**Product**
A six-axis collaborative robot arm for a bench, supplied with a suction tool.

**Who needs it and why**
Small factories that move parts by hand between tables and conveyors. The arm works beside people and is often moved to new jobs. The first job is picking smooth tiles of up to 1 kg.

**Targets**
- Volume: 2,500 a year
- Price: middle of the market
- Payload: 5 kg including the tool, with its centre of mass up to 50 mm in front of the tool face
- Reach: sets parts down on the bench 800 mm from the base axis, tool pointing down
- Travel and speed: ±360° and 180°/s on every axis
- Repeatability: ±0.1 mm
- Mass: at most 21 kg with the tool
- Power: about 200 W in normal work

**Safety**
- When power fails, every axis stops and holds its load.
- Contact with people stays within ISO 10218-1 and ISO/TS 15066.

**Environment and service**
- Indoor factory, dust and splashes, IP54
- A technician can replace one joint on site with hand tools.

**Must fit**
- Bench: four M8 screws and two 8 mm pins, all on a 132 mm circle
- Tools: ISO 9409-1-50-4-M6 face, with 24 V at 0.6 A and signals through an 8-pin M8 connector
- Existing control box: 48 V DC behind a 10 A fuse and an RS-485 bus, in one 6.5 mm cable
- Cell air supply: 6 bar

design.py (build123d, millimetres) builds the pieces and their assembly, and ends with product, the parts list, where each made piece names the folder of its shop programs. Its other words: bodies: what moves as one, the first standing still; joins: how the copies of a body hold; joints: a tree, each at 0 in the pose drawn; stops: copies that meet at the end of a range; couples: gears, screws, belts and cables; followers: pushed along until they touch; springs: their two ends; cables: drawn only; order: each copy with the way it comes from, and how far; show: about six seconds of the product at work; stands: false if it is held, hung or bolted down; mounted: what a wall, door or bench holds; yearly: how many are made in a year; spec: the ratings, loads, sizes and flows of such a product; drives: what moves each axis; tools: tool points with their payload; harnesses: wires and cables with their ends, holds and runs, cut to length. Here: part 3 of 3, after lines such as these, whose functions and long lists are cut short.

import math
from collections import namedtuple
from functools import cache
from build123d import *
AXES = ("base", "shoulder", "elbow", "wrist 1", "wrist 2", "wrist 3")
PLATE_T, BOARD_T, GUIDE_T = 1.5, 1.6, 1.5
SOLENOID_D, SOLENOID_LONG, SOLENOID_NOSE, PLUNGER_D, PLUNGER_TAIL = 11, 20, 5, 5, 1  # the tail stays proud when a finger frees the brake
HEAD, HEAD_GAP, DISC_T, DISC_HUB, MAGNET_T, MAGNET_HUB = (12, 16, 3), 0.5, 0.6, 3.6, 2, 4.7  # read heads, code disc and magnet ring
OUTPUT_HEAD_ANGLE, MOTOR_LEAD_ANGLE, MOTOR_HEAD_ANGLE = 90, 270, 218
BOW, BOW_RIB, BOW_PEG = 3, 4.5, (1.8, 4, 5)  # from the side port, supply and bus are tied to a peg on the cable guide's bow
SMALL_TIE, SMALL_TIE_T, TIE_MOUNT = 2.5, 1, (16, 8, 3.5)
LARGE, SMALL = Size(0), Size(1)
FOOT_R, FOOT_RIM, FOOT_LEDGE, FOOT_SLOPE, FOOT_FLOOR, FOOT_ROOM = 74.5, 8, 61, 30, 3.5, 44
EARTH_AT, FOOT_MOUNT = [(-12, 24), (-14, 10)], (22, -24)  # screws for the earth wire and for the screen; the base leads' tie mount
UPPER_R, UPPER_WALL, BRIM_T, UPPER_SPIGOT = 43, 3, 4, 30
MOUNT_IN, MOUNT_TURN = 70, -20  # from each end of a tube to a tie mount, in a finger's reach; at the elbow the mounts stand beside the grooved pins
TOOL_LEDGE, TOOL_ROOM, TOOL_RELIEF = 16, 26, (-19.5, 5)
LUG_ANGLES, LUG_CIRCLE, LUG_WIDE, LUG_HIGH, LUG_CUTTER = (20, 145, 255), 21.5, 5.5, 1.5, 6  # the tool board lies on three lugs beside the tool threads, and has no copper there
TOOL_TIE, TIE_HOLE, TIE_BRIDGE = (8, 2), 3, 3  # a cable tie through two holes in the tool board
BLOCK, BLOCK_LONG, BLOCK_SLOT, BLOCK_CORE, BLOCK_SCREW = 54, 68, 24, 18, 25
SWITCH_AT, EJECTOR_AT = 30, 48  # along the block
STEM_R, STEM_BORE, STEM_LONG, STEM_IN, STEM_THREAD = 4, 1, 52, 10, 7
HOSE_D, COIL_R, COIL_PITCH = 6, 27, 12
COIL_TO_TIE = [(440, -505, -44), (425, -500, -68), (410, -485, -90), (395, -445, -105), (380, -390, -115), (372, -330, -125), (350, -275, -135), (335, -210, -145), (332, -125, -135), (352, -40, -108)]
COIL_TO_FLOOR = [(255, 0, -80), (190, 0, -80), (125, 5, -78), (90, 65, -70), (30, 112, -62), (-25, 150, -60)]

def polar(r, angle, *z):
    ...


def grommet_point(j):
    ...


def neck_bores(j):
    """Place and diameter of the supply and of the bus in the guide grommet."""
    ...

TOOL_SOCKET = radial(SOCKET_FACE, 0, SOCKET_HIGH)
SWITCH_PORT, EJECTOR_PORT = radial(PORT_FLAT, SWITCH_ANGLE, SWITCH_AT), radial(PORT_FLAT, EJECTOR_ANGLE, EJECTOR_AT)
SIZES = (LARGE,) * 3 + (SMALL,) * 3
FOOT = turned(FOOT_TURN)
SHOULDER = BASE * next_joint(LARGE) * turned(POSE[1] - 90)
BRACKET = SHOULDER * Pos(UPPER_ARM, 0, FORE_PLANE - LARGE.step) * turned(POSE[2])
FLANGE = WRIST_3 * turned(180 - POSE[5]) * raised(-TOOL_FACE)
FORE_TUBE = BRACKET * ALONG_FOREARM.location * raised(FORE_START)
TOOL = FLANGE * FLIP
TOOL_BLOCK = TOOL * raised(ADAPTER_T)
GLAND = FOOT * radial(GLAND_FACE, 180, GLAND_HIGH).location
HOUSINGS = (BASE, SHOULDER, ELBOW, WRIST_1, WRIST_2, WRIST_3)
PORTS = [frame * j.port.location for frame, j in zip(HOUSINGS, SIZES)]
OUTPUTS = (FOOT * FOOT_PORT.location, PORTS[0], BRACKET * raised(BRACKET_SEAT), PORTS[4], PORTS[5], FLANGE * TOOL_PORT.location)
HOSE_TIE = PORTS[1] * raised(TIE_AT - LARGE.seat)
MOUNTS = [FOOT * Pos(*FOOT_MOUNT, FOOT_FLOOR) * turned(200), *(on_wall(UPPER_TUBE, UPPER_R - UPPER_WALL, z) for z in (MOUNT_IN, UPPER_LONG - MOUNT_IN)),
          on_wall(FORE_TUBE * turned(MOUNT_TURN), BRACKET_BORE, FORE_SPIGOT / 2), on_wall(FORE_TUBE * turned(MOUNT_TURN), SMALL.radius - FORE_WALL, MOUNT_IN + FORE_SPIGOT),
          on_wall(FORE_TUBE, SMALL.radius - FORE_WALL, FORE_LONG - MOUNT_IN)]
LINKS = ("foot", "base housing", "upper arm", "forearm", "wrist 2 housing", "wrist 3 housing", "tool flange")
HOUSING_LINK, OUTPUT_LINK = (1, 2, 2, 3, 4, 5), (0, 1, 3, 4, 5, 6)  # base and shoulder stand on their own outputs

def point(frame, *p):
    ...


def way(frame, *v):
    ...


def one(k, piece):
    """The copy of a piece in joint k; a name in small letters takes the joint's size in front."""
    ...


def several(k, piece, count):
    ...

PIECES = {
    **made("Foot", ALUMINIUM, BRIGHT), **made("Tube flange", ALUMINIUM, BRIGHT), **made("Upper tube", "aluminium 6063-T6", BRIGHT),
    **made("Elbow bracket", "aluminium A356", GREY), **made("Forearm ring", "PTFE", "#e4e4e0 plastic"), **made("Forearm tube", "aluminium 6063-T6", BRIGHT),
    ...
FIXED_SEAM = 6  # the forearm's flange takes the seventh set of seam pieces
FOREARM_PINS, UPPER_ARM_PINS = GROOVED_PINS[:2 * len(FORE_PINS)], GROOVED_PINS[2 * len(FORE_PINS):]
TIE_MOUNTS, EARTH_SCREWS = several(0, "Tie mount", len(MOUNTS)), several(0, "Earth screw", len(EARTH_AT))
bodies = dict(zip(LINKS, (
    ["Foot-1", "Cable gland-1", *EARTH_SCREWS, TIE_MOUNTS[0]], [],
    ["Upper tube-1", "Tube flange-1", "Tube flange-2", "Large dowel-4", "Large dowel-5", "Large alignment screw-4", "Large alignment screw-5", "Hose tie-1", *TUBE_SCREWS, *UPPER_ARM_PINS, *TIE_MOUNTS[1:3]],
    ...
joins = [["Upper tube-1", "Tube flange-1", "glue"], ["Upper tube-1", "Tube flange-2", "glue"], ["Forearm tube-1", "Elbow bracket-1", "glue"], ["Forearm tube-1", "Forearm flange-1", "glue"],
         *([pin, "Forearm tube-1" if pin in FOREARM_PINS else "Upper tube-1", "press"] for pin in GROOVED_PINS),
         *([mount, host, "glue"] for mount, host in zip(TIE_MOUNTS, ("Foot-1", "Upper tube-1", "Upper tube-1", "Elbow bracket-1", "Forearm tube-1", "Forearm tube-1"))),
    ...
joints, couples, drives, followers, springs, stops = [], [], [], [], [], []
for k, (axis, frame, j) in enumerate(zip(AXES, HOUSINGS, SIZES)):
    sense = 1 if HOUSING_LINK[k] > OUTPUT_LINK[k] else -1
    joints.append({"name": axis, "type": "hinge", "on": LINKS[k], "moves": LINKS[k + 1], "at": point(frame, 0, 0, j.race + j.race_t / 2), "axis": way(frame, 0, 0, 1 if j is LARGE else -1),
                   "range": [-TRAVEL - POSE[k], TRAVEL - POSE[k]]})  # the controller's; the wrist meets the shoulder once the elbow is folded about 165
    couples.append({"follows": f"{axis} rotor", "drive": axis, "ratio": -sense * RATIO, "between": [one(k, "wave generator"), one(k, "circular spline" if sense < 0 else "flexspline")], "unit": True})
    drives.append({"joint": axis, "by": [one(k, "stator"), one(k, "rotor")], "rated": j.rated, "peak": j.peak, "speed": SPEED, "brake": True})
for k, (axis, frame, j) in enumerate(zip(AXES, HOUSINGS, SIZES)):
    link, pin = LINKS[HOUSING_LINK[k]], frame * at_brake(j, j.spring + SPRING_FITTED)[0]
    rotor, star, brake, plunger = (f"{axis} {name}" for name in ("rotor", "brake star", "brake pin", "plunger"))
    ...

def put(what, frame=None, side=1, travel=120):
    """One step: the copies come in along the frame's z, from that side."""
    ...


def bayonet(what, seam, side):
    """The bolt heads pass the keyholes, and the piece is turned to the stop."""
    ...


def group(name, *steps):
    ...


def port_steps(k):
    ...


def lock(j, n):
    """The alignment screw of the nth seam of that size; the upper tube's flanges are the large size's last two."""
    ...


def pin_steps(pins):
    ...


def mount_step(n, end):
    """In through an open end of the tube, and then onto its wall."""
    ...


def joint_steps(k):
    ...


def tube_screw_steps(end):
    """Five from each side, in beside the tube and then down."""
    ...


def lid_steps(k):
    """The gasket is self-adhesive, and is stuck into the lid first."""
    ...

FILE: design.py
def wrist_steps(k):
    seam = FIXED_SEAM if k == 3 else k - 1
    return [group(f"{AXES[k]} joint", *joint_steps(k), *port_steps(seam)), bayonet(f"@{AXES[k]} joint", PORTS[k], -1), lock(SMALL, seam - 2)]


# Gear, flange, port, tube and tool screws take medium thread locker: M4 3 Nm, M3 1.3 Nm. By friction alone (0.15) a large seam then holds 280 Nm and a small one 100.
# The port bolts are tightened with an open spanner through the seam, the tube screws with a ball-ended key.
order = [
    put("Foot-1"), put("Cable gland-1", GLAND, 1, 40), put(EARTH_SCREWS, FOOT), put(TIE_MOUNTS[0], FOOT), *port_steps(0),
    group("base joint", *joint_steps(0), *port_steps(1)), bayonet("@base joint", OUTPUTS[0], 1), lock(LARGE, 1),
    group("shoulder joint", *joint_steps(1), put("Large dowel-4", PORTS[1])), bayonet("@shoulder joint", OUTPUTS[1], 1), lock(LARGE, 2),
    group("upper tube", put("Tube flange-1"), put("Upper tube-1", PORTS[1]), put("Tube flange-2", PORTS[1]), *pin_steps(UPPER_ARM_PINS), mount_step(1, -1), mount_step(2, 1)),
    put("@upper tube", PORTS[1]), *tube_screw_steps(0), lock(LARGE, 4),
    group("elbow joint", *joint_steps(2), put("Large dowel-5", PORTS[2])), put("@elbow joint", PORTS[1]), *tube_screw_steps(1), lock(LARGE, 5),
    group("forearm tube", put("Elbow bracket-1"), *port_steps(2), mount_step(3, 1), put("Forearm ring-1", FORE_TUBE),
          group("wired tube", put("Forearm tube-1"), mount_step(4, -1), mount_step(5, 1)), put("@wired tube", FORE_TUBE), put("Forearm flange-1", FORE_TUBE),
          *pin_steps(FOREARM_PINS), put("Small slide ring-4", FORE_TUBE), put("Small flat ring-4", FORE_TUBE)),
    bayonet("@forearm tube", OUTPUTS[2], -1), lock(LARGE, 3), *wrist_steps(3), *wrist_steps(4), *wrist_steps(5),
    group("tool mount", put("Tool flange-1"), put("Tool board-1", FLANGE), put(several(0, "Tool board screw", len(LUG_ANGLES)), FLANGE), put("Tool socket-1", FLANGE * TOOL_SOCKET.location), *port_steps(5)),
    bayonet("@tool mount", OUTPUTS[5], -1), lock(SMALL, 3),
    *(step for k in range(6) for step in lid_steps(k)),
    group("suction tool", put("Tool block-1"), put("Tool adapter-1", TOOL, -1), put(several(0, "Block screw", 2), TOOL, -1), put("Tool dowel-1", TOOL, -1)),
    put("@suction tool", TOOL), put(several(0, "Tool screw", 4), TOOL), group("stem", put("Suction stem-1"), put("Stem nut-1", TOOL, -1)), put("@stem", TOOL), put("Suction cup-1", TOOL),
    put("Vacuum switch-1", TOOL_BLOCK * SWITCH_PORT.location, 1, 30), put("Ejector-1", TOOL_BLOCK * EJECTOR_PORT.location, 1, 30), put("Tool plug-1", FLANGE * TOOL_SOCKET.location, 1, 30),
    {**put("Hose tie-1"), "in_place": "tied"},
]

# ---------------------------------------------------------------- wiring
# Supply: 48 V from the control box, 12.5 A peak. Each wire lies behind a slow fuse that it bears: the robot cable's 1 mm2 and the base's leads behind the box's 10 A, the arm behind 7 A
# at J2 of each large board, the wrist behind 5 A at J2 of each wrist board. The tool board has 1 A. Large joints have two AWG22 to each pole (10.5 A), the forearm AWG18, the wrist AWG24 (5 A).
# So do the plugs: XT30 15 A, Micro-Fit 5 A a pin, Nano-Fit 6 A. A drive board's J1 is a Nano-Fit and its J2 a Micro-Fit, so its two supply leads can't be swapped.
# Each brake has a slow 0.2 A fuse. It passes the pulse (0.6 A, 50 ms) and the chopped holding current (0.04 A); a coil left on opens it within seconds, and the pin rises.
# On the pendant's stop button the box slows the arm and then opens its contactors. Its braking-energy absorber stays on the arm's side of them, and empties the bus.
# Under 42 V each board's converter shuts off, whatever the controller does: the gates die and the brake pin rises. Each board has a 54 V suppressor.
# The 48 V wires and the RS-485 pair run from board to board, each twisted by itself from plug to plug. Each board has a suppressor on the bus; the robot cable's screen is earthed in the foot.
# These trunks are made and tested with their plugs on. A joint gets its leads on the bench, and a tube while both its ends are open; as a seam is closed, the plugs go through the side port's slot to the open lid.
# Plugs and ties are closed with the joint at the controller's zero, so the wires turn 360 degrees each way. From clamp to bend they have about 130 mm in a large joint (AWG22 needs 120)
# and 105 in a small one (AWG24 needs all of it); the free runs are 180 and 147 mm at least.
# Each drive board makes 12 V (1 A: gates) and 3.3 V (0.15 A: controller, encoders).
# In each joint the motor goes to J5, the brake's solenoid to J6, the motor encoder to J7 and the output encoder to J8.
# The drives limit the motors to the gears' peak torque, at 13.3 and 3 A: large ones have AWG16 and an MR30 (15 A, 30 peak), small ones AWG22 and a Micro-Fit (5 A).
# The tool board gives the M8 socket 0, 12 or 24 V (0.6 A) through an electronic fuse that limits at 0.7 A; the vacuum switch goes to its digital input 0. A valve in the cell, worked by the control box, gives the ejector 6 bar.
LEAD_LENGTHS = dict(  # large, small
    J1=(55, 33), J3=(50, 36), J2=(27, 25), J4=(29, 23), stator=(31, 25), J5=(53, 48), J6=(19, 20), J7=(50, 40), J8=(50, 40))
TRUNK_LENGTHS = dict(  # supply, bus
    cable_tail=(37, 50), foot_tail=(19, 23), base=(215, 225), shoulder=(180, 180), tube_end=(135, 135), upper_arm=(138, 138), elbow=(290, 290), elbow_tail=(27, 29),
    forearm_tail=(40, 42), forearm=(113, 113), wrist=(147, 147), tool=(150, 165), tool_tail=(13, 22))
TRUNKS = ("supply", "bus")
IN_LINE = {0: (FOOT, [(-6, -22, 7.5), (-6, -33, 7.5)]), 2: (BRACKET * Rot(MOUNT_TURN, 0, 0), [(112, -6, -24), (112, 6, -24)])}
FOOT_LOOPS = ([(8, 6, 9), (22, 10, 8), (32, -2, 8)], [(4, 10, 9), (22, 16, 8), (37, -2, 8)])
ELBOW_LOOPS = ([(-3, -2, 30), (5, -2, 2), (35, -2, -18)], [(-3, 2, 30), (5, 2, 2), (35, 2, -18)])
TOOL_LOOPS = ([(3, 6, 9), (6, 14, 8), (14, 14, 7), (18, 7, 5)], [(0, 7, 9), (4, 18, 8), (16, 16, 7), (21, 6, 5)])  # x, y, and height over the board
ENCODER_COLOURS = ("red", "black", "yellow", "green")
TOOL_NETS = {"AI2": "white", "AI3": "brown", "DI1": "green", "DI0": "yellow", "V_TOOL": "grey", "DO1": "pink", "DO0": "blue", "GND": "red"}


def cut(k, lead):
    return LEAD_LENGTHS[lead][SIZES[k] is SMALL]


def socket(k, ref):
    """The motor's leads pass their grommet bare, and get their plug afterwards."""
    return {"board": one(k, "drive board"), "ref": ref, "keyed": "by a label on its lead", "fitted_in_place": ref == "J5"}


def over(k, ref, start, high):
    """The top of a lead's bow from a place on the board's plan to a socket."""
    j = SIZES[k]
    return point(HOUSINGS[k], *((a + b) / 2 for a, b in zip(start, j.sockets[ref])), j.board + high)


# One end of a trunk: its plug and that plug's 48 V net, its hold, the tail from hold to plug, and the points from the hold onward. In these functions n is 0 for the supply and 1 for the bus.
End = namedtuple("End", "plug net hold tail onward")


def by_tube(k, n):
    """The end that comes through a joint's wire tube."""
    j, frame, ref = SIZES[k], HOUSINGS[k], ("J1", "J3")[n]
    at = neck_bores(j)[n][0]
    hold = {"by": one(k, "guide grommet"), "at": point(frame, *at, j.clamp), "along": way(frame, 0, 0, 1), "after": one(k, "Guide tie")}
    return End({**socket(k, ref), "after": hold["after"]}, "+48V", hold, [cut(k, ref), over(k, ref, at, 26)], [point(frame, *at, z) for z in (j.board, j.deck, j.race, j.face + 2)])


def by_port(k, n, after):
    """The end that comes through a joint's side port, and up beside the guard."""
    j, frame, ref = SIZES[k], HOUSINGS[k], ("J2", "J4")[n]
    x, y = j.bow_r - BOW / 2 - 1.8, (-1.6, 1.6)[n]
    hold = {"tie": one(k, "cable guide"), "at": point(frame, x, y, j.guide + GUIDE_T + SMALL_TIE / 2 + 0.2), "along": way(frame, 0, 0, 1), "after": after}
    return End({**socket(k, ref), "after": after}, "+48V_PORT", hold, [cut(k, ref), over(k, ref, (x, y), (27, 25)[n])], [point(frame, j.guard + 4, y, j.board), point(frame, j.guard + 5, y, j.deck + 10)])


def on_mount(m, n, **more):
    return {"tie": TIE_MOUNTS[m], "at": point(MOUNTS[m], 0, (-1.8, 1.8)[n], TIE_MOUNT[2] + 1.8), "along": way(MOUNTS[m], 1, 0, 0), **more}


def in_line(k, n, side):
    """One half of the plug pair at which the base's or the elbow's leads end."""
    frame, places = IN_LINE[k]
    return {"by": ("XT30", "SL 2")[n], "at": point(frame, *places[n]), "out": way(frame, side, 0, 0), "row": way(frame, 0, 1, 0), "body": LINKS[OUTPUT_LINK[k]]}


def trunk(name, n, after, near, far, length, gauge, amps, *through, **holds):
    """The 48 V wires or the bus from one plug to the next. A large board has two pins to each pole; their wires share an XT30's solder cup."""
    supply = ">".join(dict.fromkeys((near.net, far.net)))
    poles = [(supply, gauge, "red"), ("GND", gauge, "black")] if n == 0 else [("BUS_A", "AWG26", "white"), ("BUS_B", "AWG26", "black")]
    count = 2 if poles[0][1] == "AWG22" else 1
    pin = lambda end, pole, wire: pole + 1 if "by" in end.plug else count * pole + wire + 1
    runs = (["a", *near.tail, "near"], ["a", length, *near.onward, *through, *far.onward[::-1], "b"], ["b", *far.tail, "far"])
    return {"name": f"{name} {TRUNKS[n]}", "after": after, "ends": {"near": near.plug, "far": far.plug}, "holds": {"a": near.hold, **holds, "b": far.hold},
            "runs": [{"via": via, "cover": "twisted"} for via in runs],
            "wires": [[net, f"near.{pin(near, pole, wire)}", f"far.{pin(far, pole, wire)}", f"{size} {colour} PTFE flex", (amps / count, 0.06)[n]]
                      for pole, (net, size, colour) in enumerate(poles) for wire in range(count)]}

def trunks(n):
    """The slack at foot, elbow and tool lies in a loop, and lets the seam be held open while plugs and ties are closed."""
    long = {stretch: pair[n] for stretch, pair in TRUNK_LENGTHS.items()}
    foot = End({**in_line(0, n, 1), "mates": f"Robot cable.{TRUNKS[n]}", "after": "@base joint"}, "+48V", on_mount(0, n), [long["foot_tail"]],
               [point(FOOT, *p) for p in FOOT_LOOPS[n][::-1]])
    elbow = End({**in_line(2, n, -1), "mates": f"Forearm {TRUNKS[n]}.near", "after": "@forearm tube"}, "+48V", on_mount(3, n, after="@forearm tube"), [long["elbow_tail"]],
                [point(IN_LINE[2][0], *p) for p in ELBOW_LOOPS[n][::-1]])
    forearm = End({**in_line(2, n, 1), "mates": f"Elbow {TRUNKS[n]}.far", "after": "@forearm tube"}, "+48V", on_mount(4, n), [long["forearm_tail"]], [])
    tool = End({"board": "Tool board-1", "ref": ("J1", "J3")[n]}, "+48V_PORT",
               {"tie": "Tool board-1", "at": point(FLANGE, TOOL_TIE[0], TOOL_TIE[1] + (1.1, -1.1)[n], TOOL_LEDGE + BOARD_T + 1.3), "along": way(FLANGE, -1, 0, 0)},
               [long["tool_tail"]], [point(FLANGE, x, y, TOOL_LEDGE + BOARD_T + z) for x, y, z in TOOL_LOOPS[n][::-1]])
    board = lambda k: one(k, "drive board")
    return [trunk("Base", n, board(0), by_tube(0, n), foot, long["base"], "AWG22", 5),
            trunk("Base to shoulder", n, board(1), by_tube(1, n), by_port(0, n, "@shoulder joint"), long["shoulder"], "AWG22", 4),
            trunk("Shoulder to elbow", n, TIE_MOUNTS[2], by_port(1, n, "@upper tube"), by_port(2, n, "@elbow joint"), long["tube_end"], "AWG22", 3,
                  "c", long["upper_arm"], "d", long["tube_end"], c=on_mount(1, n), d=on_mount(2, n)),
            trunk("Elbow", n, board(2), by_tube(2, n), elbow, long["elbow"], "AWG22", 2),
            trunk("Forearm", n, TIE_MOUNTS[5], forearm, by_port(3, n, "@wrist 1 joint"), long["forearm"], "AWG18", 2, "c", long["tube_end"], c=on_mount(5, n)),
            trunk("Wrist 1 to wrist 2", n, board(3), by_tube(3, n), by_port(4, n, "@wrist 2 joint"), long["wrist"], "AWG24", 1.5),
            trunk("Wrist 2 to wrist 3", n, board(4), by_tube(4, n), by_port(5, n, "@wrist 3 joint"), long["wrist"], "AWG24", 1),
            trunk("Wrist 3 to tool", n, board(5), by_tube(5, n), tool, long["tool"], "AWG24", 0.4)]


def leads(k):
    """The leads that motor, solenoid and read heads come with."""
    j, frame = SIZES[k], HOUSINGS[k]

    def lead(name, ref, piece, r, angle, z, out, via, wires, pitch, **more):
        unit = {"on": one(k, piece), "by": "lead", "at": point(frame, *polar(r, angle, z)), "out": way(frame, *out), "row": way(frame, *polar(1, angle + 90, 0)), "pitch": pitch}
        return {"name": f"{AXES[k].capitalize()} {name}", "after": one(k, "drive board"), "ends": {"unit": unit, "drive": socket(k, ref)}, **more, "runs": [["unit", *via, "drive"]],
                "wires": [[net, f"unit.{n + 1}", f"drive.{n + 1}", *rest] for n, (net, *rest) in enumerate(wires)]}

    def encoder(name, ref, piece, angle, z, *signals):
        notch = polar(j.post_circle, angle)
        return lead(name, ref, piece, j.code_disc + HEAD[0] / 2, angle, z, polar(1, angle, 0), [cut(k, ref), point(frame, *notch, j.board + 1), over(k, ref, notch, 15)],
                    [(net, f"AWG30 {colour} PTFE", 0.03) for net, colour in zip(("+3V3", "GND", *signals), ENCODER_COLOURS)], 0.8)

    edge, (gauge, amps) = grommet_point(j), ("AWG16", 10) if j is LARGE else ("AWG22", 2.2)
    grommet = {"by": one(k, "plate grommet"), "at": point(frame, *edge, j.encoders + PLATE_T / 2), "along": way(frame, 0, 0, 1)}
    return [lead("motor", "J5", "stator", j.stator - 2.5, MOTOR_LEAD_ANGLE, j.stack + j.stack_t + j.turns / 4, polar(1, MOTOR_LEAD_ANGLE, 0),
                 [cut(k, "stator"), point(frame, *edge, j.deck - 1), point(frame, *polar(j.post_circle + 3, MOTOR_LEAD_ANGLE, j.star)), "plate", cut(k, "J5"), point(frame, *edge, j.board + 4), over(k, "J5", edge, 27 if j is LARGE else 23)],
                 [(net, f"{gauge} {colour} PTFE", amps) for net, colour in zip("UVW", ("red", "white", "black"))], j.motor_bundle / 2, holds={"plate": grommet}),
            lead("brake", "J6", "Solenoid", j.pin_circle - 3, j.pin_angle, j.encoders + PLATE_T + SOLENOID_LONG, (0, 0, 1), [cut(k, "J6"), over(k, "J6", polar(j.pin_circle - 3, j.pin_angle), 16)],
                 [("+48V_BRAKE", "AWG26 red PTFE", 0.1), ("BRAKE", "AWG26 blue PTFE", 0.1)], 1.2),
            encoder("motor encoder", "J7", "Motor read head", MOTOR_HEAD_ANGLE, j.encoders - HEAD[2] / 2, "ENC_A", "ENC_B"),
            encoder("output encoder", "J8", "Output read head", OUTPUT_HEAD_ANGLE, j.encoders + PLATE_T + HEAD[2] / 2, "SSI_CLK", "SSI_DATA")]


def robot_cable():
    """It gets its two plugs after it has passed the gland, while the foot lies open on the bench."""
    cores = [("+48V", "supply.1", "1.0 mm2", "red", 5), ("GND", "supply.2", "1.0 mm2", "black", 5), ("BUS_A", "bus.1", "0.14 mm2", "white", 0.06), ("BUS_B", "bus.2", "0.14 mm2", "black", 0.06),
             ("PE", "earth.1", "1.0 mm2", "green-yellow", 0), ("SCREEN", "screen.1", "0.5 mm2", "grey", 0)]
    inward = way(GLAND, 0, 0, -1)
    rings = {name: {"on": screw, "by": "ring M3", "at": point(FOOT, *at, FOOT_FLOOR), "out": way(FOOT, -1, 0, 0), "row": [0, 0, 1]} for name, screw, at in zip(("earth", "screen"), EARTH_SCREWS, EARTH_AT)}
    plugs = {name: {**in_line(0, n, -1), "mates": f"Base {name}.far", "after": "@base joint", "fitted_in_place": True} for n, name in enumerate(TRUNKS)}
    return {"name": "Robot cable", "after": EARTH_SCREWS[0],
            "ends": {"box": {"by": "open", "at": point(FOOT, -190, 0, 3.5), "out": inward}, "jacket": {"by": "strip", "at": point(GLAND, 0, 0, -28), "along": inward}, **rings, **plugs},
            "holds": {"gland": {"by": "Cable gland-1", "at": point(GLAND, 0, 0, 10), "along": inward}},
            "runs": [["box", 110.3, "gland", 38, "jacket"], ["jacket", 35, "earth"], ["jacket", 22, "screen"], *({"via": ["jacket", long, name], "cover": "twisted"} for name, long in zip(TRUNKS, TRUNK_LENGTHS["cable_tail"]))],
            "cables": [{"kind": "3x1.0 + 2x0.14 twisted, screened robot cable with drain wire", "d": 6.5, "from": "box", "to": "jacket",
                        "cores": [[net, str(n + 1), str(n + 1), f"{colour} {gauge}", amps] for n, (net, _, gauge, colour, amps) in enumerate(cores)]}],
            "wires": [[net, f"jacket.{n + 1}", to, f"{gauge} {colour} PTFE flex", amps] for n, (net, to, gauge, colour, amps) in enumerate(cores)]}


def tool_leads():
    plug, switch = FLANGE * TOOL_SOCKET.location, TOOL_BLOCK * SWITCH_PORT.location
    return [{"name": "Tool socket leads", "after": "Tool socket-1",
             "ends": {"socket": {"on": "Tool socket-1", "by": "lead", "at": point(plug, 0, 0, -7), "out": way(plug, 0, 0, -1), "row": way(plug, 0, 1, 0), "pitch": 0.7},
                      "board": {"board": "Tool board-1", "ref": "J5", "fitted_in_place": True}},
             "runs": [["socket", 26, "board"]], "wires": [[net, f"socket.{n + 1}", f"board.{n + 1}", f"AWG28 {colour} PTFE", 0.6 if n > 3 else 0.01] for n, (net, colour) in enumerate(TOOL_NETS.items())]},
            {"name": "Vacuum switch cable",
             "ends": {"plug": {"on": "Tool socket-1", "drawn": "Tool plug-1", "by": "M8 8", "at": point(plug, -20, 0, 15), "out": way(plug, -1, 0, 0)},
                      "switch": {"on": "Vacuum switch-1", "by": "lead", "at": point(switch, 0, -5.5, 13), "out": way(switch, 0, -1, 0)}},
             "runs": [["plug", 100, point(TOOL_BLOCK, *polar(48, -15, SWITCH_AT - 8)), point(TOOL_BLOCK, *polar(46, -50, SWITCH_AT)), "switch"]],
             "cables": [{"kind": "3x0.14 blue PUR cable", "colour": "blue", "d": 3, "from": "plug", "to": "switch", "cores": [["V_TOOL", "5", "1", "brown", 0.02], ["DI0", "4", "2", "black", 0.01], ["GND", "8", "3", "blue", 0.02]]}]}]


def coil(middle_line, near_link, near_turns, far_link, steps=4):
    """The turns of the heat-set hose round a middle line, each with the link that it hangs beside."""
    middle, across, points = Spline(*middle_line), Vector(-1, 0, 0.1), []
    count = steps * round(middle.length / COIL_PITCH)
    for n in range(count):
        along = middle % (n / count)
        across = (across - along * across.dot(along)).normalized()
        heading = (along.cross(across) * math.tau * COIL_R + along * COIL_PITCH).normalized()
        points.append([near_link if n < steps * near_turns else far_link, point(SHOULDER, *(middle @ (n / count) + across * COIL_R)), way(SHOULDER, *heading)])
        across = across.rotate(Axis((0, 0, 0), along), 360 / steps)
    return points


def air_hose():
    """Bought ready coiled, 6 x 4 polyurethane: from the ejector to the tie on the upper arm, and on to the cell's air supply."""
    ejector = TOOL_BLOCK * EJECTOR_PORT.location
    return {"d": HOSE_D, "finish": "#1f4fb4 plastic", "through": [
        [LINKS[6], point(ejector, 0, 0, 26), way(ejector, 0, 0, 1)], *coil(COIL_TO_TIE, LINKS[5], 6, LINKS[3]),
        [LINKS[2], point(HOSE_TIE, UPPER_R + HOSE_D / 2, 0, 0), way(HOSE_TIE, 0, 0, -1)], *coil(COIL_TO_FLOOR, LINKS[2], 16, LINKS[1]),
        [LINKS[0], point(FOOT, -330, -60, HOSE_D / 2), way(FOOT, -1, 0, 0)]]}


harnesses = [robot_cable(), *trunks(0), *trunks(1), *(lead for k in range(6) for lead in leads(k)), *tool_leads()]

# A tile is picked off the table, turned, and laid on the conveyor.
OVER_TABLE, ON_TABLE = (-5, 0, -11, -33, 13, -20), (-5, -8, -21, -15, 13, -20)
OVER_BELT, ON_BELT = (65, 6, -7, -43, 13, 340), (65, 1, -20, -25, 13, 340)
CYCLE = [(OVER_TABLE, 0.8), (ON_TABLE, 0.6), (OVER_TABLE, 0.5), (OVER_BELT, 3.2), (ON_BELT, 0.6), (OVER_BELT, 0.5)]

product = {
    "name": "UR5 six-axis collaborative robot arm with suction tool",
    "yearly": 2500,
    "pieces": PIECES, "bodies": bodies, "joins": joins, "joints": joints, "couples": couples, "drives": drives, "followers": followers, "springs": springs, "stops": stops,
    "order": order, "harnesses": harnesses,
    "cables": [air_hose()],
    "tools": [{"on": "Tool flange-1", "at": point(FLANGE, 0, 0, 0), "payload_kg": 5}],
    "stands": False, "mounted": ["Foot-1"],
    "show": [{"move": dict(zip(AXES, angles)), "seconds": seconds} for angles, seconds in CYCLE],
    "spec": {"grams": 19000, "volts": 48, "watts": 200, "ip": 54, "mates": [["Foot-1", "PCD 132"], ["Tool flange-1", "PCD 50"]],
             "flows": [{"of": "air", "bar": 0.8, "bore": 2 * STEM_BORE, "in": point(TOOL_BLOCK, 0, 0, BLOCK_LONG + STEM_LONG + 12), "out": point(TOOL_BLOCK * EJECTOR_PORT.location, 0, 0, 20)}]},
}
